**Hand-over after the visit to the state railway's wagon and bogie works**

They are about to tender for floor-standing six-axis robot arms. The arms will load machines with axle boxes and brake discs, and carry spot-welding guns. With our other customers, plan on 300 arms a year.

What the tender will hold us to:

- Payload 210 kg, with the load's centre of mass up to 200 mm ahead of the tool flange.
- Reach 2,600 mm, from the upright turning axis to the wrist centre. Stations stand all round, so the arm must turn half a turn each way.
- At least 75°/s on the three main axes and 100°/s on the three wrist axes. Repeatability ±0.3 mm.
- Three-phase 400 V, with a mean draw of about 10 kW.
- Grippers are tendered separately, so the tool flange must be ISO 9409-1-125-6-M10.
- The feet must stand on the existing floor plates, which are 900 mm square and are drilled on site for M20 anchors.
- The bay hoists lift 1,600 kg, and that is the limit for the arm without its cabinet.
- ISO 10218-1 applies. If the controls fail, an overrun of the turning axis at full speed and load must still be caught.
- Two shifts indoors at 5 to 40 °C, in swarf, coolant mist and weld spatter. Two million lifts between overhauls.
- Their own fitters must be able to change any motor on site. After a month switched off, the arm must still know its position.

On our side: we are an iron and aluminium foundry with a machine shop. We have no machine that finishes hardened tooth flanks, and the moulding line sets twelve chills in a mould at most.

**Design reasoning**

## What 210 kg asks of each axis

The load weighs 2.06 kN. At full stretch it hangs 2.65 m ahead of the shoulder: 5.5 kN m. The links add about 6.2 kN m (estimate), so the shoulder must hold 11.7 kN m.

| Axis | Held, kN m | Reducer rated / peak, kN m | Ratio to motor | Motor holds / rated, N m | Speed |
|---|---|---|---|---|---|
| 1 turret | 0 | 3.1 / 7.8 | 178 | 0 / 48 | 95°/s |
| 2 shoulder | 5.3, balanced | 5.4 / 13.5 | 206 | 26 / 48 | 85°/s |
| 3 elbow | 4.7 | 4.9 / 12.3 | 180 | 26 / 48 | 95°/s |
| 4 roll | 1.2 | 1.5 / 2.9 | 132.5 | 9 / 14.3 | 120°/s |
| 5 bend | 1.2 | 1.5 / 2.9 | 149 | 8 / 14.3 | 120°/s |
| 6 flange | load up to 290 mm off its axis | 0.6 / 1.2 | 84 | 7 / 14.3 | 190°/s |

With one axis moving, every motor stays under 3,000 rpm; when axis 4 also runs at full speed, the controller slows axis 5 slightly. The motors can give more than the reducers' peaks, so the drives are set to limit torque to these.

## A plain serial arm

A parallelogram would move the elbow's drive down to the shoulder, but its dead points keep elbow travel under 180°. I want 210°, so that the forearm folds close and also reaches back. The arm is therefore serial: 440 mm forward to the shoulder, 1,075 mm to the elbow, then a forearm 1,060 mm long and 240 mm above the elbow.

The turret is a fork. The shoulder reducer carries the lower arm on one side, and a roller bearing in an ear carries it on the other.

## Taking half the load off the shoulder

Unbalanced, the shoulder needs a reducer rated at more than twice 5.4 kN m, and its motor holds 11,700 / 206 = 57 N m against 48 rated. A counterweight on a 0.6 m lever weighs 6,400 / (9.81 × 0.6) = 1,090 kg, which breaks the hoist limit.

A coil spring in a pivoting can does it instead. Its rod pulls on a 170 mm crank in the lower arm. With the arm 76° forward the spring is pressed from 885 to 432 mm. At 84 N/mm that gives 38 kN, on a lever of 169 mm: 6.4 kN m. That rate takes 8.25 working coils: 78,500 × 35⁴ / (8 × 277³ × 8.25) = 84. With 8.6 it would fall to 81, and the shoulder would be left with 5.5 kN m, more than its reducer's rating. The 35 mm bar then sees 8 × 38,000 × 277 / (π × 35³) = 625 MPa. On the far side a strut between the turret's two ears takes the spring's pull, so that the cradle under the can is not bent by it.

## Gears ahead of the reducers

The shoulder motor could drive its 141:1 reducer directly. I add a 26/38 spur pair for the brake's sake. If the spring is out of action, the brake must hold 57 N m of its 72 N m; without the pair it would face 83 N m and slip.

Play ahead of a reducer is divided by its ratio. On axis 1, 0.16 mm between the teeth becomes 0.16 / 162.5 / 35.6 × 2,570 = 0.07 mm at the wrist.

## Keeping motors out of the wrist

Motors 5 and 6 in the wrist would add 2 × 14.5 kg × 9.81 × 1.06 m = 0.3 kN m at the elbow, which has 0.2 to spare. All three wrist motors therefore stand behind the elbow, and three concentric shafts run through the forearm.

The innermost is 12 mm thick and 1,190 mm long. On end bearings alone, about 1,100 mm apart, it would whirl at about 1,200 rpm with hinged ends and 2,700 with clamped ones, and it runs at 2,660. Two guides divide it into three spans, which should lift that to about 4,000 rpm; this is to be tested.

The forearm tube is 178 mm across with a 12 mm wall. Its root carries about 3.8 kN m, which gives 16 MPa. The main bearings of reducer 4 see 2.06 × 0.93 + 0.6 = 2.5 kN m of their 3.9.

## A full turn that is still caught

A fixed stop takes its own width out of the turn. Here a pin tips 15° either way in a pocket of the base, and a rib in the turret's skirt tips it over and is caught just beyond the half turn. At full speed and load the turret carries 5.4 kJ. The pin yields at about 15 kN m, so it absorbs that in 0.36 rad, or 21°, of bending. It is then replaced. A motor still driving could add 120 × 178 = 21,000 N m at the turret. At 0.22 m from the axis and 0.11 m above the pocket's knee, that takes about 10 of the pin's 15 kN m and would bend it three times as far, so a separate safety monitor in the cabinet first cuts the drives.

Twelve cables pass through the middle of axis 1. They twist over 1.07 m between grommets: 170° a metre, where robot cable allows 180.

## Materials and processes at 300 a year

| Pieces | Material | Process | What it asks of the shape |
|---|---|---|---|
| Base, turret, lower arm, wrist housing, tilting body, balancer can and lid | ductile iron | sand cast, milled | draft, 3 mm stock, heavy places cored out |
| Elbow, gear case, forearm, shoulder cover | aluminium A356 | sand cast, milled | the same |
| Gears and pinions | 16MnCr5; centre gear 42CrMo4 | hobbed or milled, hardened | run-out for the cutter; flanks honed or lapped by a gear shop |
| Long shafts | 42CrMo4 | tube or bar, the ends worked; the innermost ground all along | stock diameters between the seats of the others |
| Output housing, tool flange | C45 | turned, drilled | round shapes |
| Hatches, guards, brackets | DC01 sheet | laser cut, some bent | 3 or 4 mm throughout |
| Spring | spring steel | hot coiled, shot peened | ground ends |

A welded lower arm would need many plates to form the bow, the slot for the spring's rod and the hollow for the cables. In a casting the mould gives the bow, and one core forms the slot and the hollow. With only twelve chills to a mould, heavy places must be cored out or fed by risers.

Motors, reducers, bearings, seals and buffers are bought. Fluororubber lip seals keep the grease in where shafts leave the gear rooms. At the joints the reducers' own seals must keep coolant and swarf out.

## Assembly and service

1. The turret goes onto the base with reducer 1, then the cable sleeve from below.
2. The spring is pressed into its can. Can and lower arm are lowered in together and pinned.
3. The shoulder reducer, its cover and motor follow, then the elbow with the forearm, the outer shaft and reducer 4.
4. The wrist is built on a bench with its two inner shafts and fed through the forearm from the front.
5. The last two gears behind the elbow, the gear case, the four elbow motors and the harness go on last.

Each motor comes off with its pinion after two plugs and four screws. Before motors 2 to 6 are drawn, the links and the load beyond them must be secured, because the motors' brakes hold them. The lower arm must be held both ways, since the spring can also lift it. For motors 4 to 6 the wrist is lowered onto a stand, which isn't in the model yet. Axes 2 and 3 need bolt-in locks for 11.7 and 4.7 kN m, which must fit in whatever pose a motor fails; their seats in the castings are still to be worked out.

## Check against the brief

| Target | Verdict |
|---|---|
| 210 kg, 200 mm ahead of the flange | To be tested reaching forward: 5.3 of 5.39 kN m at the shoulder with 8.25 coils, and 4.7 of 4.9 at the elbow, thin margins on estimated masses and an untested spring. The links must be weighed and the spring's rate measured before release. Missed for long holding when stretched back overhead: about 6.0 kN m, within the peak rating only. The controller bars these poses at full load, and the turret can turn instead; whether that suits the railway's stations has still to be asked |
| Reach 2,600 mm | Missed by 30 mm. The links add up to 2,602, but the shoulder stops at 76° forward: 440 + 1,043 + 1,087 = 2,570 mm. The flange face reaches 2,890. The shoulder must stand 35 mm further forward: 475 + 1,043 + 1,087 = 2,605. The balancer moves with it, so the turret's fork has still to be worked out anew, with a web and a harness guard that make way for the balancer's lid |
| Half a turn each way | Met, ±180° |
| 75 and 100°/s | Met: 85 at least, and 120 at least |
| ±0.3 mm | To be tested |
| 400 V, 10 kW mean | Voltage met; draw to be tested on their cycle |
| ISO flange | Met for the screws, the pin, the 80 mm recess and the 160 mm outer centring: the flange is 206 mm across, so its last 12 mm are turned down to that size |
| Feet on 900 mm plates, M20 | Met: 780 mm across, 24 mm holes. The connector box overhangs at the rear |
| 1,600 kg | To be weighed: an arm of this class is estimated at 1,250 kg, but my sum of the groups is nearer 1,430 |
| Overrun of the turning axis caught | To be tested; by calculation the pin catches it with the drive cut |
| Two million lifts | To be tested. With the curvature of the coil counted, the spring's stress swings by about 270 MPa over its full stroke, against a limit of about 271. That leaves nothing for scatter, so a spring with a smaller swing must be worked out |
| ISO 10218-1; 5 to 40 °C, swarf, coolant mist and spatter | To be tested |
| Motor change on site | Missed for motors 2 and 3, until the seats of their locks are worked out. Met for motor 1, which carries no weight. Open for motors 4 to 6, until the wrist's stand is designed |
| A month switched off | Met: 0.3 mA × 720 h = 0.22 Ah, where even a half-AA lithium cell holds about 1.2, and one cell can be changed while the other holds |

Other weak spots are mine too. The buffers of axes 2, 3 and 5 catch only a slow overrun, so the monitor brakes these axes sooner; how soon is still to be worked out. The cables loop in the open above axis 1 and at the elbow, where spatter can reach them, so both loops need spatter-proof jackets of silicone-coated glass cloth, which are still to be drawn. The controller bars the few poses in which the wrist motors would meet motor 1 or the balancer. The first castings are X-rayed at their thick places.

The model below has neither the shoulder further forward nor seats for the locks. Its release waits for these two, for the stand, the jackets and the spring, for the links' weights and the spring's measured rate, and for the points at which the monitor brakes axes 2, 3 and 5.

design.py (build123d, millimetres) builds the pieces and their assembly, and ends with product, the parts list, where each made piece names the folder of its shop programs. Its other words: bodies: what moves as one, the first standing still; joins: how the copies of a body hold; joints: a tree, each at 0 in the pose drawn; stops: copies that meet at the end of a range; loops: pins that close a linkage; couples: gears, screws, belts and cables; followers: pushed along until they touch; springs: their two ends; cables: drawn only; order: each copy with the way it comes from, and how far; show: about six seconds of the product at work; stands: false if it is held, hung or bolted down; mounted: what a wall, door or bench holds; pushed: stays until it is moved on; yearly: how many are made in a year; spec: the ratings, loads, sizes and flows of such a product; drives: what moves each axis; tools: tool points with their payload; tolerances: datums, sizes and fits that matter, by piece. Part 1 of 5:

FILE: design.py
"""Six-axis floor robot: 210 kg payload, 2,600 mm reach, with a spring balancer and a geared wrist."""

import math
from collections import namedtuple
from functools import cache

from build123d import *


# ---------------------------------------------------------------- axes (the robot faces -x; near is -y)
SHOULDER_X, SHOULDER_Z = -440, 890
ARM_LENGTH, ELBOW_OFFSET, FOREARM_LENGTH, HAND_LENGTH = 1075, 240, 1060, 320
LEAN, RISE = 35, 20                     # lower arm back from upright, forearm above level
CRANK, TRUNNION_REACH, TRUNNION_DROP = 170, 635, 15  # balancer: rod pin and trunnion from axis 2, and the trunnion's angle under it
DEAD_CENTRE = 5                         # the lean at which the balancer pulls through axis 2
BALANCER_Y = 245

STOCK, DRAFT, LEAD_IN = 3, 1.5, 0.5     # on cut faces of castings; on moulded walls; chamfer of bores and shafts
RIM = STOCK + 1                         # a cast chamfer that runs out through the stock, and leaves the rim of a cut face broken
FIT, BACKLASH = 0.04, 0.08              # off a spigot or shaft that slides in; off each spur tooth
SPIGOT_PLAY = 0.15                      # off a large milled spigot
COARSE_M4, COARSE_M6 = 4.8, 7           # the wide clearance holes of ISO 273
PITCH = {3: 0.5, 4: 0.7, 5: 0.8, 6: 1, 8: 1.25, 10: 1.5, 12: 1.75, 16: 2, 20: 2.5, 24: 3}
CLEAR = {3: 3.4, 4: 4.5, 5: 5.5, 6: 6.6, 8: 9, 10: 11, 12: 13.5, 16: 17.5, 20: 22}
HEAD = {3: 5.5, 4: 7, 5: 8.5, 6: 10, 8: 13, 10: 16, 12: 18, 16: 24}
SOCKET = {3: 2.5, 4: 3, 5: 4, 6: 5, 8: 6, 10: 8, 12: 10, 16: 14}
CUT = Mode.SUBTRACT


# ---------------------------------------------------------------- planes, outlines and features
def up(z=0, x=0, y=0):
    return Plane((x, y, z), (1, 0, 0), (0, 0, 1))


def down(z=0, x=0, y=0):
    return Plane((x, y, z), (1, 0, 0), (0, 0, -1))


def near(y=0, x=0, z=0):
    return Plane((x, y, z), (1, 0, 0), (0, -1, 0))


def far(y=0, x=0, z=0):
    return Plane((x, y, z), (1, 0, 0), (0, 1, 0))


def back(x=0, y=0, z=0):
    return Plane((x, y, z), (0, 1, 0), (1, 0, 0))


def front(x=0, y=0, z=0):
    return Plane((x, y, z), (0, 1, 0), (-1, 0, 0))


def polar(radius, angle, x=0, y=0):
    return x + radius * math.cos(math.radians(angle)), y + radius * math.sin(math.radians(angle))


def radial(plane, radius, angle, z=0):
    """A plane on a round wall about another plane's normal, looking out."""
    return Plane(plane.from_local_coords((*polar(radius, angle), z)), plane.z_dir, plane.from_local_coords(polar(1, angle)) - plane.origin)


def circle_of(count, diameter, start=0):
    return tuple(polar(diameter / 2, start + 360 * k / count) for k in range(count))


def chain(arcs):
    """The face inside a row of arcs (start, middle, end) that straight lines join; an arc may be a mere corner."""
    edges, points = [], [p for arc in arcs for p in arc]
    if sum(p.cross(q).Z for p, q in zip(points, points[1:] + points[:1])) < 0:
        arcs = [arc[::-1] for arc in arcs[::-1]]
    for (a, m, b), after in zip(arcs, arcs[1:] + arcs[:1]):
        if (a - b).length > 1e-6:
            edges.append(Edge.make_three_point_arc(a, m, b))
        if (b - after[0]).length > 1e-6:
            edges.append(Edge.make_line(b, after[0]))
    return Face(Wire(edges))


def corner_arcs(corners):
    """Start, middle and end of the rounding at each corner (x, y) or (x, y, radius)."""
    points, arcs = [Vector(*c[:2]) for c in corners], []
    for k, p in enumerate(points):
        radius = corners[k][2] if len(corners[k]) > 2 else 0
        u, v = (points[k - 1] - p).normalized(), (points[(k + 1) % len(points)] - p).normalized()
        half = math.acos(max(-1, min(1, u.dot(v)))) / 2
        leg = radius / math.tan(half) if radius else 0
        arcs.append((p + u * leg, p + (u + v).normalized() * (radius / math.sin(half) - radius) if radius else p, p + v * leg))
    return arcs


def outline(corners):
    return chain(corner_arcs(corners))


def oblong(x0, x1, y0, y1, radius=0):
    return outline([(x0, y0, radius), (x1, y0, radius), (x1, y1, radius), (x0, y1, radius)])


def centred(half, radius, x=0, y=0):
    return oblong(x - half[0], x + half[0], y - half[1], y + half[1], radius)


def belt(circles, inset=0):
    """The face inside a belt that runs anticlockwise round circles (x, y, radius); a negative radius is a hollow."""
    circles, ways, arcs = [(x, y, r - inset) for x, y, r in circles], [], []
    for (x0, y0, r0), (x1, y1, r1) in zip(circles, circles[1:] + circles[:1]):
        ways.append(math.degrees(math.atan2(y1 - y0, x1 - x0) - math.acos((r0 - r1) / math.hypot(x1 - x0, y1 - y0))))
    for k, (x, y, r) in enumerate(circles):
        sweep = (ways[k] - ways[k - 1]) % 360 - 360 * (r < 0)
        arcs.append(tuple(Vector(*polar(r, ways[k - 1] + sweep * t, x, y)) for t in (0, 0.5, 1)))
    return chain(arcs)


def disc(diameter, x=0, y=0):
    return Face(Wire.make_circle(diameter / 2, up(0, x, y)))


def spin(profile, plane=Plane.XY, mode=Mode.ADD):
    """Revolves a profile of (radius, height) about the plane's normal."""
    section = Plane(plane.origin, plane.x_dir, -plane.y_dir) * outline(profile)
    revolve(section, Axis(plane.origin, plane.z_dir), mode=mode)


def tapered(face, height, taper=DRAFT):
    solid = Solid.extrude_taper(face, (0, 0, abs(height)), taper)
    return solid if height > 0 else solid.mirror(Plane.XY)


def pad(face, plane, height, mode=Mode.ADD, taper=0):
    """Extrudes a sketch from a plane, backward if the height is negative."""
    if taper:
        add(plane * tapered(face, height, taper), mode=mode)
    else:
        extrude(plane * face, abs(height), dir=plane.z_dir * math.copysign(1, height), mode=mode)


def drafted(face, plane, over, under, mode=Mode.ADD):
    """A body that stands on both sides of a mould's parting, with draft both ways."""
    add(plane * tapered(face, over).fuse(tapered(face, -under)), mode=mode)


def edges_at(part, axis, value):
    """The edges that lie flat in one plane across an axis."""
    k = "XYZ".index(axis)
    return [e for e in part.edges() if all(abs(tuple(e @ t)[k] - value) < 1e-3 for t in (0, 0.3, 0.6))]


def break_rim(part, axis, value, size=RIM):
    """Chamfers the outline of the faces that lie in one plane."""
    chamfer(edges_at(part, axis, value), size)


def blend(part, body, radius, keep=lambda edge: True):
    """Adds a body and rounds the seam where it meets what was there."""
    before = part.part
    add(body)
    fillet([e for e in new_edges(before, body, combined=part.part) if keep(e)], radius)


# A seat is cut into the face whose plane is given: the face is cleaned up to the diameter `face`, then come
# steps (diameter, depth), each narrower than the last. grooves: (diameter, from depth, to depth) in a bore;
# rings: (inner diameter, outer diameter, depth) in the face; spigot: (diameter, height, inner diameter) standing on it.
Seat = namedtuple("Seat", "plane face steps grooves rings spigot lead", defaults=((), (), (), None, LEAD_IN))
# Holes at spots on a plane: d wide and depth deep; tap: depth of the thread M d; sink: (diameter, depth) of a counterbore,
# or (diameter, depth, point angle) of a drilled relief, which takes the head of a fixture screw.
Holes = namedtuple("Holes", "plane spots d depth tap sink ream", defaults=(0, None, False))
# A face that is cleaned up within (x0, x1, y0, y1).
Flat = namedtuple("Flat", "plane area")
# A slot with round ends, which lies along its plane's x.
Slot = namedtuple("Slot", "plane width length depth")
# The back of a flange, which a disc cutter faces from the rim in to a radius: all round, or at some angles only.
Behind = namedtuple("Behind", "plane radius cutter angles", defaults=((),))
# The mouths of holes that stay open to the hand, whose edges are broken by the lead-in.
Mouths = namedtuple("Mouths", "plane spots d")
# A turned body along z from start: outer and inner steps (diameter, up to z); grooves outside and recesses in the bore (diameter, from z, to z).
Turned = namedtuple("Turned", "start outer inner grooves recesses", defaults=((), (), ()))
Gear = namedtuple("Gear", "module teeth start end")
Key = namedtuple("Key", "width height length sunk")  # DIN 6885, by the shaft's diameter; the low form on tubes
KEYS = {12: Key(4, 4, 36, 2.5), 22: Key(6, 6, 28, 3.5), 25: Key(8, 7, 25, 4), 30: Key(8, 5, 20, 3), 32: Key(10, 8, 28, 5), 35: Key(10, 8, 36, 5), 50: Key(14, 6, 40, 4)}
Clip = namedtuple("Clip", "groove width thick rim")  # by their diameter: DIN 471 over its lugs, and the snap rings SW and SB, which have none
CLIPS = {45: Clip(43.8, 1.6, 1.5, 48.4), 50: Clip(47, 2.15, 2, 60.8), 68: Clip(70.2, 2.2, 2, 64.6), 90: Clip(92.7, 2.7, 2.5, 85.9)}
END_PLAY, TIGHT, SLIP = 0.1, 0.012, 0.02  # between a retaining ring and what it holds; of a bearing ring that is pressed, and of one that slides
SHRINK = 0.035  # on a shaft whose gear is shrunk on, so that friction carries the reversing torque and the key only secures it
DOWEL, ZERO_PIN = (10, 24), 6


def tapped(plane, spots, size, thread):
    return Holes(plane, spots, size, thread + 3 * PITCH[size], thread)


def tapped_through(plane, spots, size, wall, sink=None):
    return Holes(plane, spots, size, wall + 3 * PITCH[size], wall + 2 * PITCH[size], sink)


def entries(holes, sunk=0):
    """sunk: how far a round or drafted skin falls away under the holes' plane."""
    return Mouths(holes.plane.offset(-sunk), holes.spots, holes.sink[0] if holes.sink else holes.d)


def exits(holes, wall):
    return Mouths(-holes.plane.offset(-wall), [(x, -y) for x, y in holes.spots], holes.d)


def dowel_hole(plane, spot):
    return Holes(plane, [spot], DOWEL[0], DOWEL[1] / 2 + 1, ream=True)


def dowel_slot(plane, spot):
    """A dowel only sets an angle: its free end stands in a radial slot, and leaves the centring to the spigot."""
    return Slot(Plane(plane.location * Pos(*spot)), DOWEL[0] + SLIP, DOWEL[0] + 2, DOWEL[1] / 2 + 1)


def zero_hole(plane, depth=8):
    """The two links of each axis have one each. A gauge with two pins drops into them only when the axis stands at its zero."""
    return Holes(plane, [(0, 0)], ZERO_PIN, depth, ream=True)


def leads(seat):
    """The lead-in of each step: a narrow ledge leaves no room for the cutter."""
    return [seat.lead * (k == 0 or seat.steps[k - 1][0] - diameter > 19) for k, (diameter, _) in enumerate(seat.steps)]


def seat_cuts(seat):
    """The profiles (radius, height) that a seat's tools sweep."""
    over, level, cuts = STOCK + 1, 0, []
    if seat.spigot:
        r, h, inner = seat.spigot[0] / 2, seat.spigot[1], seat.spigot[2] / 2
        cuts.append([(inner, h), (r - LEAD_IN, h), (r, h - LEAD_IN), (r, 0), (seat.face / 2, 0), (seat.face / 2, h + over), (inner, h + over)])
    elif seat.face or seat.steps:
        points = [(0, over), (seat.face / 2, over), (seat.face / 2, 0)] if seat.face else [(0, over), (seat.steps[0][0] / 2 + seat.lead, over)]
        for (diameter, depth), lead in zip(seat.steps, leads(seat)):
            points += [(diameter / 2 + lead, -level)] * bool(lead) + [(diameter / 2, -level - lead), (diameter / 2, -depth)]
            level = depth
        cuts.append(points + [(0, -level)])
    cuts += [[(0, -a), (d / 2, -a), (d / 2, -b), (0, -b)] for d, a, b in seat.grooves]
    return cuts + [[(a / 2, 1), (b / 2, 1), (b / 2, -depth), (a / 2, -depth)] for a, b, depth in seat.rings]


def hole_tool(holes):
    over, core = STOCK + 1, round(holes.d - PITCH[holes.d], 1) if holes.tap else holes.d
    points = [(0, over)]
    if holes.sink:
        wide, deep, *point = holes.sink
        points += [(wide / 2, over), (wide / 2, -deep), (holes.d / 2, -deep - 0.3 * (wide - holes.d) * len(point))]
    else:
        points += [(holes.d / 2, over)]
    if holes.tap:
        points += [(holes.d / 2, -holes.tap), (core / 2, -holes.tap)]
    points += [(core / 2, -holes.depth), (0, -holes.depth - 0.3 * core)]
    return Solid.revolve(Plane.XZ * outline(points), 360, Axis.Z)


def machine(features):
    """Cuts a piece's faces, seats and holes."""
    for feature in features.values():
        if isinstance(feature, Seat):
            for profile in seat_cuts(feature):
                spin(profile, feature.plane, CUT)
        elif isinstance(feature, Flat):
            pad(oblong(*feature.area), feature.plane, STOCK + 1, CUT)
        elif isinstance(feature, Slot):
            pad(centred((feature.length / 2, feature.width / 2), feature.width / 2), feature.plane, -feature.depth, CUT)
        elif isinstance(feature, Behind):
            inner, outer = feature.radius, feature.radius + feature.cutter / 2
            for face in [disc(feature.cutter, *polar(outer, angle)) for angle in feature.angles] or [disc(2 * outer) - disc(2 * inner)]:
                pad(face, feature.plane, STOCK + 1, CUT)
    tools = [h.plane.location * Pos(*spot) * hole_tool(h) for h in features.values() if isinstance(h, Holes) for spot in h.spots]
    if tools:
        add(tools, mode=CUT)


def countersink(features):
    cone = lambda r: Solid.revolve(Plane.XZ * outline([(0, 1), (r + LEAD_IN + 1, 1), (r + LEAD_IN - 1, -1), (0, -1)]), 360, Axis.Z)
    add([m.plane.location * Pos(*spot) * cone(m.d / 2) for m in features for spot in m.spots], mode=CUT)


def cored(seat, reach=40, through=0):
    """Adds to a core what it forms of a seat, short of the stock, with a print that stands out by reach."""
    points, level = [(0, reach)], reach
    for diameter, depth in seat.steps:
        floor = -depth - through if through and depth == seat.steps[-1][1] else STOCK - depth
        points += [(diameter / 2 - STOCK, level), (diameter / 2 - STOCK, floor)]
        level = floor
    spin(points + [(0, level)], seat.plane)


def contour(start, steps, side):
    """The (radius, z) of turned steps with their edges broken, but for drilled holes; side is 1 outside and -1 in a bore."""
    points, z = [], start
    for k, (diameter, end) in enumerate(steps):
        r, way = diameter / 2, side * LEAD_IN
        broken = r and (side > 0 or diameter > 19)
        first = broken and (k == 0 or side * (diameter - steps[k - 1][0]) > 2 * LEAD_IN)
        last = broken and (k == len(steps) - 1 or side * (diameter - steps[k + 1][0]) > 2 * LEAD_IN)
        points += [(r - way, z), (r, z + LEAD_IN)] if first else [(r, z)]
        points += [(r, end - LEAD_IN), (r - way, end)] if last else [(r, end)]
        z = end
    return points


def turn(body):
    """Revolves a turned body and cuts its grooves."""
    bore = contour(body.start, body.inner or ((0, body.outer[-1][1]),), -1)
    spin(contour(body.start, body.outer, 1) + bore[::-1])
    grooves(body)


def grooves(body):
    for diameter, z0, z1 in body.grooves:
        spin([(diameter / 2, z0), (diameter, z0), (diameter, z1), (diameter / 2, z1)], mode=CUT)
    for diameter, z0, z1 in body.recesses:
        pad(disc(diameter), up(z0), z1 - z0, CUT)


def clip_groove(diameter, face, way=1):
    """The groove of a retaining ring that lies beyond a face."""
    clip = CLIPS[diameter]
    return clip.groove, *sorted((face, face + way * (clip.width + END_PLAY)))


def flank(module, teeth, radius, backlash=BACKLASH):
    """Half the angle of an involute tooth at a radius."""
    involute, pressure = lambda angle: math.tan(angle) - angle, math.radians(20)
    base = module * teeth / 2 * math.cos(pressure)
    return math.degrees((math.pi / 2 - backlash / module) / teeth + involute(pressure) - involute(math.acos(min(1, base / radius))))


def tip(gear):
    return gear.module * (gear.teeth + 2)


def tooth_gaps(gear, backlash=BACKLASH, dedendum=1.25, overrun=0.5):
    """What lies between the teeth of a spur gear or spline; a tooth lies on +x."""
    m, n = gear.module, gear.teeth
    root = m * (n / 2 - dedendum)
    radii = (root, max(root + 0.6 * m, m * n / 2 * 0.94), m * n / 2, tip(gear) / 2 + 0.3)
    gaps = []
    for k in range(n):
        low, high = ([Vector(*polar(r, 360 * (k + at) / n + way * flank(m, n, r, backlash))) for r in radii] for at, way in ((0, 1), (1, -1)))
        gaps.append(chain([(low[0],) * 3, tuple(low[1:]), tuple(high[:0:-1]), (high[0],) * 3]))
    return [Solid.extrude(up(gear.start - overrun) * gap, (0, 0, gear.end - gear.start + 2 * overrun)) for gap in gaps]


def hob(gear):
    """Cuts spur teeth or a spline into a blank. After hardening a gear shop power-hones the gears' flanks to grade 6 of ISO 1328, for their 13 m/s."""
    add(tooth_gaps(gear), mode=CUT)


def keyway(bore, z0, z1):
    key = KEYS[bore]
    pad(oblong(0, keyway_top(bore), -key.width / 2, key.width / 2), up(z0), z1 - z0, CUT)


def keyway_top(bore):
    return bore / 2 + KEYS[bore].height - KEYS[bore].sunk + 0.2


def key_plane(shaft, z):
    """The floor of a keyseat on +x of a shaft, with its middle at z."""
    return Plane((shaft / 2 - KEYS[shaft].sunk, 0, z), (0, 0, 1), (1, 0, 0))


def key_shape(shaft):
    key = KEYS[shaft]
    return oblong(-key.length / 2, key.length / 2, -key.width / 2, key.width / 2, key.width / 2)


def keyseat(shaft, z):
    pad(key_shape(shaft), key_plane(shaft, z), KEYS[shaft].height, CUT)


def hexagon(across):
    return outline(circle_of(6, across / math.cos(math.radians(30))))


def meshed(place, teeth, mate, mate_teeth):
    """A gear's place, turned so that its teeth fall into the gaps of its mate; mitres have their apex as origin."""
    axes = Plane(place).z_dir, Plane(mate).z_dir
    aims = [place.position, mate.position] if abs(axes[0].dot(axes[1])) > 0.5 else [place.position + axes[0] + axes[1]] * 2
    angles, tangents = [], []
    for gear, aim in zip((Plane(mate), Plane(place)), aims):
        spot = gear.to_local_coords(aim)
        angles.append(math.degrees(math.atan2(spot.Y, spot.X)))
        tangents.append(gear.y_dir * spot.X - gear.x_dir * spot.Y)
    way = math.copysign(1, tangents[0].dot(tangents[1]))
    return place * Rot(0, 0, (angles[1] - (180 + way * angles[0] * mate_teeth) / teeth) % (360 / teeth))


ARM = Pos(SHOULDER_X, 0, SHOULDER_Z) * Rot(0, LEAN, 0)
ELBOW = ARM * Pos(0, 0, ARM_LENGTH) * Rot(0, RISE - LEAN, 0)
ROLL = ELBOW * Pos(0, 0, ELBOW_OFFSET)
WRIST = ROLL * Pos(-FOREARM_LENGTH, 0, 0)
TRUNNION, ROD_PIN = polar(TRUNNION_REACH, -TRUNNION_DROP, SHOULDER_X, SHOULDER_Z), polar(CRANK, DEAD_CENTRE - TRUNNION_DROP)
ROD_EYE = polar(CRANK, DEAD_CENTRE - TRUNNION_DROP - LEAN, SHOULDER_X, SHOULDER_Z)
DROOP = math.degrees(math.atan2(ROD_EYE[1] - TRUNNION[1], TRUNNION[0] - ROD_EYE[0]))
BALANCER = Pos(TRUNNION[0], BALANCER_Y, TRUNNION[1]) * Rot(0, DROOP, 0)

# ---------------------------------------------------------------- bought drives: sizes that the links are bored to
# Servo motors (z from the flange along the shaft): square, flange, body, cap, pilot, bolt circle, screw, shaft, its length, end screw,
# rotor (diameter, length), and the power and encoder sockets on +y (thread, x, z)
Motor = namedtuple("Motor", "side flange length cap pilot circle screw shaft reach end_screw rotor sockets")
MAIN_MOTOR = Motor(180, 18, 350, 70, 114.3, 200, 12, 35, 60, 12, (100, 190), ((40, -26, -262), (23, 32, -330)))
WRIST_MOTOR = Motor(130, 12, 305, 60, 110, 145, 8, 22, 50, 8, (68, 140), ((23, -20, -278), (23, 20, -278)))
# Cycloidal reducers (z from the output face toward the input): diameters, where the case's nose and flange lie, bolt circles, the carrier's dowel
Reducer = namedtuple("Reducer", "length carrier bore spigot flange nose under over case_bolts carrier_bolts dowel")
REDUCER1 = Reducer(108, 340, 138, 380, 440, 20, 45, 75, circle_of(16, 410, 11.25), circle_of(12, 280, 15), (140, 0))
REDUCER2 = Reducer(150, 280, 40, 320, 370, 22, 88, 118, circle_of(16, 345, 11.25), circle_of(12, 210, 15), (105, 0))
REDUCER3 = Reducer(137, 244, 40, 284, 325, 14, 85, 115, circle_of(16, 304, 11.25), circle_of(12, 184, 15), (92, 0))
WRIST_CIRCLE = 214
REDUCER45 = Reducer(70, 164, 64, 198, 232, 8, 41, 63, circle_of(12, WRIST_CIRCLE, 15), tuple(polar(69, a) for a in range(0, 360, 30) if a % 180), (69, 0))
REDUCER6 = Reducer(92, 136, 30, 160, 200, 10, 53, 77, circle_of(12, 182, 15), circle_of(6, 104, 15), (36, 0))
MAIN_MODULE, PINION_TEETH, CENTRE_TEETH, INPUT_TEETH = 2.5, 26, 130, 38
WRIST_MODULE, ROLL_TEETH, TILT_TEETH, FLANGE_TEETH, CROSS_TEETH = 2, (24, 106), (42, 54), (48, 48), (30, 120)
RATIOS = (35.6, 141, 123, 29, 29, 21)   # of the six reducers
PIVOT_BEARING, MITRE_BEARING, HUB_BEARING = (50, 90, 28), (45, 68, 12), (65, 90, 13)  # bore, outside, width
INPUT_BEARING, CENTRE_BEARING, NEEDLE_BEARING = (30, 62, 23.8), (120, 150, 16), (22, 34, 16)
B6902, B6804, B6805, B6809 = (15, 28, 7), (20, 32, 7), (25, 37, 7), (45, 58, 7)
PINION_BEARING, PINION_BEARING_Z = (55, 80, 13), 96  # it carries the long pinion of motor 1 beside its teeth, so far from the motor's flange
PINION_CUP, PINION_CUP_Z = (20, 26, 10), 102  # the needle cup that carries the tip of the long pinion of motor 4
PINION_HOLE, INPUT_BOSS = 76, (80, 64)  # the boss round an input gear's bearing: diameter, and height over the motor's face
PIVOT_SPIGOT, PIVOT_LEDGE, PIVOT_FLOAT = (40, 10), 6, 0.5  # a pivot pin's socket; from an ear's inner face to its bearing; the bearing's float each way
PIVOT_SCREW, PIVOT_THREAD = 16, 20  # the screw that keeps a pivot pin's collar on its seat, tightened to 340 N m, and its length in the casting


def motor_bolts(motor, turned=0):
    return circle_of(4, motor.circle, 45 + turned)


def motor_seat(motor, plane):
    """The bare pilot of a motor's pad."""
    return Seat(plane, 0, ((motor.pilot, 7),))


def input_seat(plane):
    return Seat(plane, 0, ((INPUT_BEARING[1] + SLIP, 23.5), (50, 25)))


def pivot_seat(plane, thick):
    """The bore of an ear: its bearing floats between a shoulder and a snap ring."""
    shoulder = thick - PIVOT_LEDGE + PIVOT_FLOAT
    return Seat(plane, 0, ((PIVOT_BEARING[1] + SLIP, shoulder), (80, thick + 1)), (clip_groove(PIVOT_BEARING[1], shoulder - PIVOT_BEARING[2] - 2 * PIVOT_FLOAT, -1),))


# ---------------------------------------------------------------- base
BASE_TOP, BASE_LIFT, BASE_WALL, FOOT_TOP = 205, 8, 9, 42
BASE_SIDE, BASE_NOTCH, BASE_ARM, FOOT_IN, FOOT_OUT, FOOT_CORNER = 356, 283, 183, 170, 390, 40
BOX_FRONT, BOX_REAR, BOX_HALF, BOX_TOP = 355, 485, 252, 325
BOX_WALL, BASE_RIB, RIB_TOE = 7, 12, 268  # the four ribs under the pedestal run down into the feet, and stand on the floor at this radius
TAIL_END, TAIL_HALF, TAIL_TOP = 600, 232, 285
PEDESTAL_TOP, REDUCER1_Z, PEDESTAL_UNDER, SLEEVE = 286, 280, 245, 120
PLATE = back(TAIL_END, 0, 145)
PLATE_HALF, PLATE_CORNER, WINDOW_HALF = (218, 122), 12, (188, 94)
PLATE_SPOTS = [(y, z) for y in (-203, -68, 68, 203) for z in (-108, 108)] + [(-203, 0), (203, 0)]
SLEEVE_SPOTS, SLEEVE_RING = circle_of(4, 146, 45), (125, 133, 2.3)  # the ring is the groove for a 3 mm O-ring
QUARTERS = ((1, 1), (-1, 1), (-1, -1), (1, -1))
BRACKET_SPOTS, BASE_CEILING = [(-22, -24), (-22, 24)], BASE_TOP - 1.2 * BASE_WALL
BASE_BRACKET = down(BASE_CEILING, 410)  # under a tongue that reaches into the connector box
# The stop of axis 1 is a pin that tips over in a pocket, so that the turret gets its half turn each way before it is caught.
# Its sleeve cushions a slow touch. In an overrun at full speed and load (5.4 kJ) it bends 21 degrees over the pocket's knee, and is then renewed
STOP_PIVOT, STOP_LEAN, STOP_PIN, STOP_SLEEVE, STOP_AXLE = far(222, 0, 38), 15, 50, 60, (20, 80)
STOP_KNEE, STOP_FLARE, STOP_CHEEK = 100, 34, 45  # the knee's height over the axle, the slope of the pocket above it, and the outside of its cheeks
STOP_UNDER = 26  # the cheeks end so far below the axle
AXLE_LOCK = down(STOP_PIVOT.origin.Z - STOP_UNDER, 0, STOP_PIVOT.origin.Y + 35)  # a set screw in the outer cheek keeps the axle in
PLINTH_TOP, ZERO1_ANGLE, OUTLET1 = 219, 45, (120, 271)  # the outlet's angle and height
BASE_CUTS = {
    **{f"sole of foot {k + 1}": Flat(down(0, 280 * i, 280 * j), (-115, 115, -115, 115)) for k, (i, j) in enumerate(QUARTERS)},
    "screw face under the pedestal": Seat(down(PEDESTAL_UNDER), 316, rings=(SLEEVE_RING,)),
    "carrier seat": Seat(up(PEDESTAL_TOP), 382, ((REDUCER1.carrier, PEDESTAL_TOP - REDUCER1_Z), (170, 20), (SLEEVE, PEDESTAL_TOP - PEDESTAL_UNDER + 1))),
    "jacking holes": tapped_through(down(), [(335 * i, 335 * j) for i, j in QUARTERS], 10, FOOT_TOP, (18, 6, 118)),
    "anchor holes": Holes(up(FOOT_TOP), [(a * i, b * j) for i, j in QUARTERS for a, b in ((322 if i > 0 else 345, 240), (240, 345))], 24, FOOT_TOP + 2, sink=(48, 2)),
    "locating holes": Holes(down(), [(295, 368), (-295, -368)], 20, FOOT_TOP + 2, ream=True),
    "eye bolt threads": tapped_through(up(FOOT_TOP), [(285 * i, 290 * j) for i, j in QUARTERS], 20, FOOT_TOP),
    "carrier screw holes": Holes(up(REDUCER1_Z), REDUCER1.carrier_bolts, CLEAR[16], 37),
    "sleeve threads": tapped(down(PEDESTAL_UNDER), SLEEVE_SPOTS, 6, 14),
    "plate threads": tapped_through(PLATE, PLATE_SPOTS, 6, 17),
    "dowel slot": dowel_slot(up(REDUCER1_Z), REDUCER1.dowel),
    "grease outlet": Holes(radial(up(), 188.5, *OUTLET1), [(0, 0)], 10, 106, 14),
    "bracket threads": tapped_through(BASE_BRACKET, BRACKET_SPOTS, 6, BASE_TOP - BASE_CEILING),
    "way to the stop's axle": Holes(STOP_PIVOT.offset(BASE_SIDE - STOP_PIVOT.origin.Y), [(0, 0)], STOP_AXLE[0] + 2, 20),
    "hole for the stop's axle": Holes(STOP_PIVOT.offset(STOP_CHEEK), [(0, 0)], STOP_AXLE[0], 2 * STOP_CHEEK + 2, ream=True),
    "thread for the axle's screw": tapped_through(AXLE_LOCK, [(0, 0)], 6, STOP_UNDER - STOP_AXLE[0] / 2),
    "zero hole": zero_hole(radial(up(), 239, ZERO1_ANGLE, 212)),
}
ANCHORS = BASE_CUTS["anchor holes"]
BASE_MOUTHS = [Mouths(ANCHORS.plane.offset(-ANCHORS.sink[1]), ANCHORS.spots, ANCHORS.d), entries(BASE_CUTS["eye bolt threads"]),
               exits(BASE_CUTS["locating holes"], FOOT_TOP), exits(BASE_CUTS["jacking holes"], FOOT_TOP), entries(BASE_CUTS["way to the stop's axle"], 1), entries(BASE_CUTS["zero hole"], 0.3)]


def base_body(inset, thin=0):
    """The cross-shaped body with its connector box; inset by the walls of the two, the room inside."""
    side, notch, arm = BASE_SIDE - inset, BASE_NOTCH - 0.4 * inset, BASE_ARM - inset
    quarter = [(side, arm, 28 - inset), (notch, arm, 12), (arm, notch, 12), (arm, side, 28 - inset)]
    corners = [(x * c - y * s, x * s + y * c, r) for c, s in ((1, 0), (0, 1), (-1, 0), (0, -1)) for x, y, r in quarter]
    corners = [(BOX_FRONT + 70, y, r) if x == side else (x, y, r) for x, y, r in corners]
    blocks = ((outline(corners), BASE_TOP - 1.2 * inset),
              (oblong(BOX_FRONT + inset, BOX_REAR - thin, thin - BOX_HALF, BOX_HALF - thin, 30 - thin), BOX_TOP - thin),
              (oblong(BOX_FRONT + 60, TAIL_END + 40, thin - TAIL_HALF, TAIL_HALF - thin, 20), TAIL_TOP - thin))
    solids, lift = [], BASE_LIFT - 4 * inset
    for face, top in blocks:
        with BuildPart() as block:
            pad(face, up(lift), top - lift, taper=DRAFT)
            fillet(edges_at(block, "Z", top), 6)
        solids.append(block.part)
    with BuildPart() as body:
        add(solids)
        pad(oblong(TAIL_END - 2 * thin, TAIL_END + 60, -BOX_HALF, BOX_HALF), up(lift - 1), BOX_TOP - lift, CUT)
    return body.part


@cache
def base_outside():
    foot = [(FOOT_IN + 30, FOOT_IN, 8), (FOOT_OUT, FOOT_IN, 15), (FOOT_OUT, FOOT_OUT - FOOT_CORNER, 8),
            (FOOT_OUT - FOOT_CORNER, FOOT_OUT, 8), (FOOT_IN, FOOT_OUT, 15), (FOOT_IN, FOOT_IN + 30, 8)]
    with BuildPart() as part:
        add(base_body(0))
        spin([(0, 190), (240, 190), (239, PLINTH_TOP, 5), (190, PLINTH_TOP, 8), (188, PEDESTAL_TOP + STOCK), (0, PEDESTAL_TOP + STOCK)])
        pad(oblong(-126, 126, 178, STOP_PIVOT.origin.Y + STOP_CHEEK, 36), up(190), PLINTH_TOP - 190, taper=DRAFT)
        for turned in range(0, 360, 90):
            drafted(outline(foot), up(BASE_LIFT).rotated((0, 0, turned)), FOOT_TOP - BASE_LIFT, BASE_LIFT + STOCK)
        break_rim(part, "Z", -STOCK)
        break_rim(part, "Z", PEDESTAL_TOP + STOCK)
    return part.part


def stop_pocket(half_width, corner, *levels):
    """The stop pin's pocket, which hangs down from the plinth: its sections at (height over the axle, end wall there)."""
    lean, flare = (math.tan(math.radians(angle)) for angle in (STOP_LEAN, STOP_FLARE))
    half = lambda z: STOP_SLEEVE / 2 / math.cos(math.radians(STOP_LEAN)) + max(z, 0) * lean + max(z - STOP_KNEE, 0) * (flare - lean)
    return [up(STOP_PIVOT.origin.Z + z, 0, STOP_PIVOT.origin.Y) * centred((half(z) + wall, half_width), corner) for z, wall in levels]


@cache
def base_room():
    with BuildPart() as rib:
        flank = [(160, BASE_RIB / 2), (300, BASE_RIB / 2, 20), (326, BASE_RIB / 2 + 26)]
        pad(outline(flank + [(x, -y, *r) for x, y, *r in flank[::-1]]), up(-50), BASE_TOP + 50)
        pad(outline([(165, BASE_TOP), (165, 165), (RIB_TOE, FOOT_TOP, 60), (RIB_TOE, -50), (330, -50), (330, BASE_TOP)]), near(50), 100, Mode.INTERSECT)
    with BuildPart() as room:
        add(base_body(BASE_WALL, BOX_WALL))
        add([Rot(0, 0, turned) * rib.part for turned in range(45, 360, 90)], mode=CUT)
        pad(oblong(BOX_FRONT, BASE_BRACKET.origin.X + 4, -40, 40, 10), up(BASE_CEILING), BASE_TOP - BASE_CEILING, CUT)
        spin([(0, 150), (172, 150), (172, PEDESTAL_UNDER - STOCK - 7), (165, PEDESTAL_UNDER - STOCK), (0, PEDESTAL_UNDER - STOCK)])
        loft(stop_pocket(STOP_CHEEK, 24, (-STOP_UNDER, 9), (30, 10), (STOP_KNEE - 25, 34), (STOP_KNEE + 70, 12)), ruled=True, mode=CUT)
        loft(stop_pocket(STOP_PIN / 2 + 1.5, 16, (-40, 0), (0, 0), (60, -1)), ruled=True)
        loft(stop_pocket(STOP_SLEEVE / 2 + 1, 24, (55, 0), (STOP_KNEE, 0), (STOP_KNEE + 95, 0)), ruled=True)
        cored(BASE_CUTS["carrier seat"], through=10)
        pad(oblong(-WINDOW_HALF[0], WINDOW_HALF[0], -WINDOW_HALF[1], WINDOW_HALF[1], 20), PLATE.offset(-30), 40)
    return room.part


def make_base():
    with BuildPart() as part:
        add(base_outside())
        add(base_room(), mode=CUT)
        machine(BASE_CUTS)
        countersink([entries(ANCHORS), *BASE_MOUTHS])
    return part.part


# ---------------------------------------------------------------- turret
DECK_TOP, DECK_UNDER, SKIRT_FOOT, TURRET_WALL = 460, 443, 226, 11
DECK_RADIUS = 332
DECK = [(0, SKIRT_FOOT), (258, SKIRT_FOOT), (264, SKIRT_FOOT + 10), (267, 332), (273, 339), (318, 348, 6), (320, 419), (DECK_RADIUS, 426), (DECK_RADIUS, DECK_TOP - 2),
        (DECK_RADIUS - 2, DECK_TOP), (0, DECK_TOP)]
HUB_RADIUS, HUB_NEAR, HUB_FAR, CHEEK_NEAR, CHEEK_REAR = 215, -90, 64, -82, -200
CHIN = [(-590, 790), (-476, 448, 25), (-280, 426)]  # the front of cheek and fork
CHEEK = CHIN + [(CHEEK_REAR, 426), (CHEEK_REAR, 556, 10), (-345, 690), (-345, SHOULDER_Z), (-500, SHOULDER_Z)]
DUCT_FLOOR = 20  # under the fork, where it follows the chin out to the deck's rim
GUSSET = [(-340, 440), (-25, 440), (-25, DECK_TOP + 2), (-190, 545, 500), (-340, 682)]
EAR_NEAR, EAR_FAR, EAR_RADIUS, SADDLE_TOP = 335, 395, 108, 560
EAR_FEED = (-360, -270, 245, EAR_FAR)  # a pad in the duct's corner leads from the ear's root to its riser
EAR_FRONT, EAR_REAR, EAR_TOP = SHOULDER_X - EAR_RADIUS, SHOULDER_X + EAR_RADIUS, SHOULDER_Z + EAR_RADIUS
FORK_SIDE = [(EAR_FRONT, EAR_TOP, EAR_RADIUS), (EAR_FRONT, 664, 200), *CHIN[1:], (-135, 426), (-135, SADDLE_TOP - 8, 20), (EAR_REAR, 640, 220), (EAR_REAR, EAR_TOP, EAR_RADIUS)]
FORK_FRONT = [(0, 400), (150, 400), (EAR_FAR, 570, 160), (EAR_FAR, 1050), (EAR_NEAR, 1050), (EAR_NEAR, SADDLE_TOP, 35), (HUB_FAR, SADDLE_TOP, 25), (HUB_FAR, 620), (0, 620)]
DECK_RIM = [(DECK_RADIUS - 18, DECK_TOP - 2), (DECK_RADIUS, DECK_TOP - 2), (DECK_RADIUS, DECK_TOP + 10, 3), (DECK_RADIUS - 11, DECK_TOP + 10, 3)]
RIM_START, RIM_SWEEP = 192, 225  # the rim leaves the far side open, so that the deck drains
WEB_NEAR, WEB_FAR, WEB_LOW, WEB_TOP = 58, 74, 690, 790
# The balancer hangs in a fork: one ear stands on a post at the end of the web, the other on a cradle that reaches under the can
FORK_HALF, FORK_EAR, FORK_RADIUS, POST_HALF, POST_TOP = 204, 43, 62, 58, 612
POST_NEAR, CRADLE_FAR = BALANCER_Y - FORK_HALF - FORK_EAR, BALANCER_Y + FORK_HALF + FORK_EAR
CRADLE = [(200, 374), (335, 374, 40), (CRADLE_FAR - 4, 520, 60), (CRADLE_FAR - 4, POST_TOP), (CRADLE_FAR - 39, POST_TOP), (CRADLE_FAR - 39, 595), (320, DECK_TOP - 1), (200, DECK_TOP - 1)]
CRADLE_ROOM = [(200, 385), (331, 385, 30), (CRADLE_FAR - 15, 525, 50), (CRADLE_FAR - 15, 596, 5), (CRADLE_FAR - 25, 594, 5), (325, DECK_TOP - 12), (200, DECK_TOP - 12)]
# A strut from the cradle's ear to the shoulder's ear takes the pull of the spring, so that the cradle is not bent by it
STRUT_ENDS, STRUT_THICK, STRUT_HIGH, STRUT_FLARE = ((EAR_REAR - 8, 365), (TRUNNION[0] - 30, 481)), 20, 46, 24
DOG_HALF, DOG_RADIUS, DOG_FOOT = 28, 223, 245  # the rib in the skirt that meets the stop pin
MOTOR1_FACE, MOTOR1_PAD = 554, 20
MOTOR1 = polar(MAIN_MODULE * (PINION_TEETH + CENTRE_TEETH) / 2, -55)
MOTOR_OFFSET = polar(MAIN_MODULE * (PINION_TEETH + INPUT_TEETH) / 2, -45)  # motors 2 and 3, from their axes
STOP_ANGLES, STOP_RADIUS, STOP_Y, BUFFER = (-115, 79), 266, 35, (63, 32)  # where the arm's lug meets the shoulder's buffers, back from upright
REDUCER2_Y, COVER_BORE, COVER_SPOTS = 78, 376, [polar(201, a) for a in (20, 55, 90, 125, 160, 195, 230, 315)]
GUARD_TOP_SPOTS, GUARD_FOOT_SPOTS = [(x, 66) for x in (-44, -4)], [(x, -45) for x in (-170, -110)]
GUARD_SEAT, GUARD_KERB, GUARD_BOSS = DECK_TOP + 35, (-150, 48, -72, -64), 16  # the guard stands on two bosses behind a kerb, and so is short enough to be tumbled
SADDLE, SADDLE_SPOTS, SADDLE_EARTH = up(SADDLE_TOP, SHOULDER_X, BALANCER_Y), [(40 * i, 41 * j) for i, j in QUARTERS], (-10, -68)
ZERO2_ANGLE = -35


def on_shoulder(y):
    return near(y, SHOULDER_X, SHOULDER_Z)


def chin_level(x):
    (x0, z0, _), (x1, z1) = CHIN[1:]
    return z0 + (z1 - z0) * (x - x0) / (x1 - x0)


def stop_plane(angle):
    """The face of a shoulder stop block; it looks round the hub toward the top, and its buffer meets the lug squarely."""
    x, z = polar(STOP_RADIUS, 90 - angle, SHOULDER_X, SHOULDER_Z)
    nx, nz = polar(1, 90 - angle + math.copysign(90, angle))
    return Plane((x, STOP_Y, z), (0, 1, 0), (nx, 0, nz)).offset(-BUFFER[1])


PORT_SPOTS = [polar(288, a) for a in (15, 95, 255)]
TURRET_CUTS = {
    "seat of reducer 1": Seat(down(REDUCER1_Z + REDUCER1.over), REDUCER1.flange + 4, ((REDUCER1.spigot, 38),)),
    "seal bore": Seat(down(DECK_UNDER), 0, ((140, 12), (SLEEVE + 6, 18))),
    "pad of motor 1": Flat(up(MOTOR1_FACE, *MOTOR1), (-95, 95, -95, 95)),
    "pilot of motor 1": motor_seat(MAIN_MOTOR, up(MOTOR1_FACE, *MOTOR1)),
    "pinion bearing bore": Seat(up(DECK_TOP + 2, *MOTOR1), 0, ((PINION_BEARING[1] + SLIP, DECK_TOP - DECK_UNDER + 3),), lead=0),
    "seat of reducer 2": Seat(on_shoulder(HUB_NEAR), 2 * HUB_RADIUS + 2, ((COVER_BORE, REDUCER2_Y - REDUCER2.under - HUB_NEAR), (REDUCER2.spigot, 117))),
    "ear bore": pivot_seat(far(EAR_FAR, SHOULDER_X, SHOULDER_Z), EAR_FAR - EAR_NEAR),
    "near trunnion bore": pivot_seat(near(POST_NEAR, *TRUNNION), FORK_EAR),
    "far trunnion bore": pivot_seat(far(CRADLE_FAR, *TRUNNION), FORK_EAR),
    "grease inlets": tapped_through(up(DECK_TOP), PORT_SPOTS, 10, DECK_TOP - DECK_UNDER),
    "grease drains": tapped_through(down(344), [(x, -y) for x, y in PORT_SPOTS], 10, 22),
    "duct drain holes": Holes(up(SADDLE_TOP), [(x, 130) for x in (-450, -395, -340)], 11, 136),
    "tie holes": Holes(near(WEB_NEAR), [(-150, 660), (70, 580), (-20, 560)], 9, 18),
    "stop block holes": Holes(on_shoulder(STOP_Y - 33), [polar(248, 90 - a - math.copysign(16, a)) for a in STOP_ANGLES], 9, 68),
    "threads for reducer 1": tapped(down(REDUCER1_Z + REDUCER1.over), REDUCER1.case_bolts, 12, 23),
    "threads for motor 1": tapped_through(up(MOTOR1_FACE, *MOTOR1), motor_bolts(MAIN_MOTOR), 12, MOTOR1_PAD),
    "threads for reducer 2": tapped(on_shoulder(REDUCER2_Y - REDUCER2.under), REDUCER2.case_bolts, 12, 23),
    "cover threads": tapped(on_shoulder(HUB_NEAR), COVER_SPOTS, 8, 18),
    "front buffer thread": tapped(stop_plane(STOP_ANGLES[0]), [(0, 0)], 12, 18),
    "rear buffer thread": tapped(stop_plane(STOP_ANGLES[1]), [(0, 0)], 12, 18),
    "guard threads in the web": tapped(up(WEB_TOP), GUARD_TOP_SPOTS, 6, 11),
    "guard threads in the deck": tapped(up(GUARD_SEAT), GUARD_FOOT_SPOTS, 6, 11),
    "saddle threads": tapped_through(SADDLE, SADDLE_SPOTS + [SADDLE_EARTH], 6, TURRET_WALL),
    "eye bolt thread in the hub": tapped(up(SHOULDER_Z + HUB_RADIUS + 1), [(SHOULDER_X, -30)], 12, 17),
    "eye bolt thread in the post": tapped_through(near(POST_NEAR + 11, TRUNNION[0], POST_TOP + 30), [(0, 0)], 12, 28),
    "eye bolt thread in the cradle": tapped_through(far(CRADLE_FAR - 11, TRUNNION[0], POST_TOP + 30), [(0, 0)], 12, 28),
    "way to the grease outlet": Holes(radial(up(), 265, *OUTLET1), [(0, 0)], 20, 14),
    "zero hole of axis 1": zero_hole(radial(up(), 264, ZERO1_ANGLE, 240)),
    "zero hole of axis 2": zero_hole(radial(on_shoulder(45), HUB_RADIUS, ZERO2_ANGLE)),
}
DUCT_DRAINS = TURRET_CUTS["duct drain holes"]
TURRET_MOUTHS = ([entries(TURRET_CUTS[name]) for name in ("duct drain holes", "tie holes", "stop block holes", "grease inlets")]
                 + [entries(holes) for name, holes in TURRET_CUTS.items() if "eye bolt" in name]
                 + [entries(holes, 0.3) for name, holes in TURRET_CUTS.items() if "zero" in name] + [entries(TURRET_CUTS["way to the grease outlet"], 1.3)]
                 + [exits(TURRET_CUTS["tie holes"], WEB_FAR - WEB_NEAR), exits(TURRET_CUTS["stop block holes"], 66)]
                 + [Mouths(down(chin_level(x) + LEAD_IN, x, y), [(0, 0)], DUCT_DRAINS.d) for x, y in DUCT_DRAINS.spots])


@cache
def turret_outside():
    with BuildPart() as frame:
        pad(outline(FORK_SIDE), near(EAR_FAR + 5), EAR_FAR - 20)
        pad(outline(FORK_FRONT), back(-700), 700, Mode.INTERSECT)
        pad(outline(CHEEK), near(HUB_FAR), HUB_FAR - CHEEK_NEAR)
        pad(outline(GUSSET), near(CHEEK_NEAR), -14)
        fillet([e for e in edges_at(frame, "Y", CHEEK_NEAR) if (e @ 0.5).X < -300 and (e @ 0.5).Z < 640 and e.length < 400 or (e @ 0.5).X < -520 and (e @ 0.5).Z < 700], 8)
    with BuildPart() as post:
        left, right = TRUNNION[0] - POST_HALF, TRUNNION[0] + POST_HALF
        pad(oblong(left, right, POST_NEAR + 4, WEB_FAR, 6), up(DECK_TOP - 10), POST_TOP - DECK_TOP + 10)
        pad(outline(CRADLE), back(left), 2 * POST_HALF)
        for y, way in ((POST_NEAR, -1), (CRADLE_FAR, 1)):
            pad(disc(2 * FORK_RADIUS, *TRUNNION), near(y), way * FORK_EAR)
            pad(oblong(left, right, POST_TOP - 5, TRUNNION[1]), near(y - 11 * way), way * 28)
        pad(outline([(-215, DECK_TOP - 10), (TRUNNION[0], DECK_TOP - 10), (TRUNNION[0], POST_TOP), (45, POST_TOP, 20), (8, WEB_LOW), (8, WEB_TOP), (-56, WEB_TOP),
                     (-70, WEB_LOW, 20), (-215, WEB_LOW)]), near(WEB_FAR), WEB_FAR - WEB_NEAR)
    with BuildPart() as strut:
        first, last = (Vector(*spot, TRUNNION[1]) for spot in STRUT_ENDS)
        half, waist = (last - first).length / 2, STRUT_HIGH / 2
        edge = [(-half, waist + STRUT_FLARE), (55 - half, waist, 90), (half - 55, waist, 90), (half, waist + STRUT_FLARE)]
        middle = Plane((first + last) / 2, last - first, (last - first).cross(Vector(0, 0, 1)))
        pad(outline(edge + [(x, -z, *r) for x, z, *r in edge[::-1]]), middle.offset(-STRUT_THICK / 2), STRUT_THICK)
    blocks = []
    for angle in STOP_ANGLES:
        with BuildPart() as block:
            pad(oblong(-33, 33, *sorted((math.copysign(85, angle), -math.copysign(34, angle)))), stop_plane(angle), -50)
            fillet(block.edges(), 5)
        blocks.append(block.part)
    under = MOTOR1_FACE - MOTOR1_PAD
    with BuildPart() as part:
        spin(DECK)
        revolve(Rot(0, 0, RIM_START) * Plane.XZ.location * outline(DECK_RIM), Axis.Z, RIM_SWEEP)
        add(frame.part)
        spin([(0, HUB_NEAR - STOCK), (HUB_RADIUS, HUB_NEAR - STOCK), (HUB_RADIUS, HUB_FAR - 3), (HUB_RADIUS - 3, HUB_FAR), (0, HUB_FAR)], far(0, SHOULDER_X, SHOULDER_Z))
        pad(oblong(-45, 45, CHEEK_NEAR, 8, 12), up(SHOULDER_Z + HUB_RADIUS + 1, SHOULDER_X), -12)  # the casting stands on this pad while its skirt is bored
        add([post.part, strut.part])
        spin([(0, 450), (80, 450), (80, DECK_TOP), (66, DECK_TOP + 10), (66, under - 10), (82, under), (82, under + 5), (0, under + 5)], up(0, *MOTOR1))
        pad(oblong(-89, 89, -89, 89, 24), up(under, *MOTOR1), MOTOR1_PAD + STOCK)
        pad(disc(26, *motor_bolts(MAIN_MOTOR)[1]), up(DECK_TOP, *MOTOR1), under - DECK_TOP)  # a leg under the pad's inner corner
        pad(oblong(*GUARD_KERB, 2), up(DECK_TOP), GUARD_SEAT - DECK_TOP)
        for spot in GUARD_FOOT_SPOTS:
            pad(disc(GUARD_BOSS, *spot), up(DECK_TOP), GUARD_SEAT - DECK_TOP)
        add(blocks)
    return part.part

@cache
def turret_room():
    w, seat = TURRET_WALL, REDUCER1_Z + REDUCER1.over - STOCK
    with BuildPart() as duct:
        pad(outline([(-490, SADDLE_TOP - w, 8), (-463, 463, 8), (-150, 463, 8), (-150, SADDLE_TOP - w - 8, 8), (-190, SADDLE_TOP - w)]), near(330), 300)
        pad(outline([(20, 455), (204, 455), (322, 537), (322, 570), (20, 570)]), back(-600), 500, Mode.INTERSECT)
        pad(outline([(-568, 765), (-467, 463, 8), (CHEEK_REAR - w, 463, 8), (CHEEK_REAR - w, 550, 8), (-358, 684), (-358, 765)]), near(HUB_FAR - w), HUB_FAR - CHEEK_NEAR - 2 * w)
        pad(disc(2 * HUB_RADIUS - 10), on_shoulder(100), 200, CUT)
        pad(oblong(-44, 44, 470, 538, 20), back(CHEEK_REAR - 30), 105)
        for spot in GUARD_FOOT_SPOTS:
            pad(disc(GUARD_BOSS, *spot), up(DECK_TOP), GUARD_SEAT - DECK_TOP, CUT)
        pad(oblong(*EAR_FEED, 30), up(DECK_TOP), SADDLE_TOP - DECK_TOP, CUT)
        pad(disc(90), SADDLE.offset(-30), 50)
    with BuildPart() as sump:
        pad(outline([(x, chin_level(x) + DUCT_FLOOR) for x in (-455, -240)] + [(-240, 480), (-455, 480)]), near(200), 200 - CHEEK_NEAR - 2 * w)
        pad(disc(2 * (DECK_RADIUS - 6)), up(), SADDLE_TOP, CUT)
    with BuildPart() as pocket:
        pad(belt([(SHOULDER_X, SHOULDER_Z, EAR_RADIUS - 16), (-502, 690, 30), (-480, 640, 25), (-335, 640, 25), (-100, 800, -248)]), near(EAR_FAR + 10), EAR_FAR + 10 - EAR_NEAR - 18)
        pad(disc(134), on_shoulder(EAR_FAR + 20), 100, CUT)
    with BuildPart() as cradle:
        pad(outline(CRADLE_ROOM), back(TRUNNION[0] - POST_HALF + w), 2 * (POST_HALF - w))
        pad(disc(2 * 319), up(), POST_TOP, CUT)
        pad(disc(50), Plane((TRUNNION[0], 398, 488), z_dir=(0, 1, -1)).offset(-60), 120)
    with BuildPart() as room:
        spin([(0, SKIRT_FOOT - 50), (252, SKIRT_FOOT - 50), (255, seat - 7), (248, seat), (187, seat), (187, 388), (222, 388), (244, 362), (299, 362), (306, 369),
              (307, DECK_UNDER - 7), (300, DECK_UNDER), (60, DECK_UNDER), (60, DECK_TOP + 20), (0, DECK_TOP + 20)])
        pad(oblong(-DOG_HALF, DOG_HALF, -270, -DOG_RADIUS, 3), up(DOG_FOOT), seat - DOG_FOOT + 5, CUT)
        bore = PINION_BEARING[1] / 2 - STOCK
        spin([(0, 420), (bore, 420), (bore, DECK_TOP), (52, DECK_TOP + 15), (52, MOTOR1_FACE + 20), (0, MOTOR1_FACE + 20)], up(0, *MOTOR1))
        cored(TURRET_CUTS["seat of reducer 2"], through=20)
        spin([(0, 26), (HUB_RADIUS - w - 6, 26), (HUB_RADIUS - w, 32), (HUB_RADIUS - w, HUB_FAR + 10), (0, HUB_FAR + 10)], far(0, SHOULDER_X, SHOULDER_Z))
        for name in ("ear bore", "near trunnion bore", "far trunnion bore"):
            cored(TURRET_CUTS[name], 10, 10)
        pad(oblong(TRUNNION[0] - POST_HALF + w, TRUNNION[0] + POST_HALF - w, POST_NEAR + 4 + w, WEB_FAR - w, 10), up(DECK_TOP + 2), POST_TOP - DECK_TOP - w - 5)
        pad(oblong(18, 58, 490, 570, 18), back(TRUNNION[0]), 80)
        add([duct.part, sump.part, pocket.part, cradle.part])
    return room.part


def make_turret():
    with BuildPart() as part:
        add(turret_outside())
        add(turret_room(), mode=CUT)
        machine(TURRET_CUTS)
        countersink(TURRET_MOUTHS)
    return part.part


# ---------------------------------------------------------------- shoulder cover (origin on axis 2, y as in the robot)
COVER_RIM, COVER_FACE, MOTOR2_FACE, COVER_GRIP = -128, -185, -215, 26
COVER_RING = (380, 388, 2.3)  # groove for a 3 mm O-ring
COVER_PORTS = [polar(125, a) for a in (100, 200)]
COVER_CUTS = {
    "joint face": Seat(far(HUB_NEAR), 426, rings=(COVER_RING,), spigot=(COVER_BORE - SPIGOT_PLAY, 8, 340)),
    "pad of motor 2": Seat(near(MOTOR2_FACE, *MOTOR_OFFSET), 246, ((MAIN_MOTOR.pilot, 7),)),
    "bearing seat": input_seat(far(MOTOR2_FACE + INPUT_BOSS[1])),
    "grease ports": tapped_through(near(COVER_FACE), COVER_PORTS, 10, 13),
    "screw holes": Holes(near(COVER_RIM), COVER_SPOTS[:-1], CLEAR[8], 40, sink=(14, HUB_NEAR - COVER_GRIP - COVER_RIM)),
    "screw hole by the motor": Holes(near(COVER_RIM), COVER_SPOTS[-1:], CLEAR[8], 40, sink=(14, HUB_NEAR - COVER_GRIP - COVER_RIM)),
    "threads for motor 2": tapped(near(MOTOR2_FACE, *MOTOR_OFFSET), motor_bolts(MAIN_MOTOR, 45), 12, 21),
}
COVER_MOUTHS = [entries(COVER_CUTS["screw holes"])]


@cache
def shoulder_cover_outside():
    with BuildPart() as part:
        spin([(0, HUB_NEAR + 11), (190.5, HUB_NEAR + 11), (191, HUB_NEAR + STOCK, 2), (212, HUB_NEAR + STOCK), (211, COVER_RIM, 2), (176, COVER_RIM, 8),
              (172, COVER_FACE + 8, 8), (156, COVER_FACE + 8, 3), (152, COVER_FACE, 3), (0, COVER_FACE)], far())
        pad(oblong(-92, 92, -92, 92, 26), near(COVER_RIM + 5, *MOTOR_OFFSET).rotated((0, 45, 0)), COVER_RIM + 5 - MOTOR2_FACE + STOCK, taper=DRAFT)
    return part.part


@cache
def shoulder_cover_room():
    with BuildPart() as room:
        spin([(0, HUB_NEAR + 40), (177, HUB_NEAR + 40), (175, COVER_RIM + 14, 6), (163, COVER_RIM + 14, 6), (159, COVER_FACE + 20, 10), (140, COVER_FACE + 13, 10), (0, COVER_FACE + 13)], far())
        pad(oblong(-77, 77, -77, 77, 30), near(COVER_RIM + 14, *MOTOR_OFFSET).rotated((0, 45, 0)), 74, taper=DRAFT)
        spin([(0, -150), (62, -150), (60, -196, 8), (PINION_HOLE / 2, -196), (PINION_HOLE / 2, MOTOR2_FACE - 40), (0, MOTOR2_FACE - 40)], far(0, *MOTOR_OFFSET))
        pad(disc(INPUT_BOSS[0]), far(MOTOR2_FACE), INPUT_BOSS[1], CUT)
        cored(COVER_CUTS["bearing seat"], 5)
    return room.part


def make_shoulder_cover():
    with BuildPart() as part:
        add(shoulder_cover_outside())
        add(shoulder_cover_room(), mode=CUT)
        machine(COVER_CUTS)
        countersink(COVER_MOUTHS)
    return part.part


# ---------------------------------------------------------------- lower arm (origin on axis 2, z toward axis 3)
ARM_WALL, ARM_PARTING, ARM_NEAR, ARM_FAR, HEAD_NEAR, HEAD_FAR = 10, 270, 70, 330, 205, 365
ARM_SIDE = [(0, 0, 216), (576, 520, -520), (0, ARM_LENGTH, 206), (612, 690, 905), (334, 470, 650)]
SLOT_NEAR, SLOT_FAR = 208, 282
SLOT = [(-400, 70), (-20, 110, 150), (400, 420), (400, -400), (-400, -400)]
CHEEK_CUT = [(-400, -40), (-100, -72, 60), (0, -98, 90), (400, -62), (400, -400), (-400, -400)]
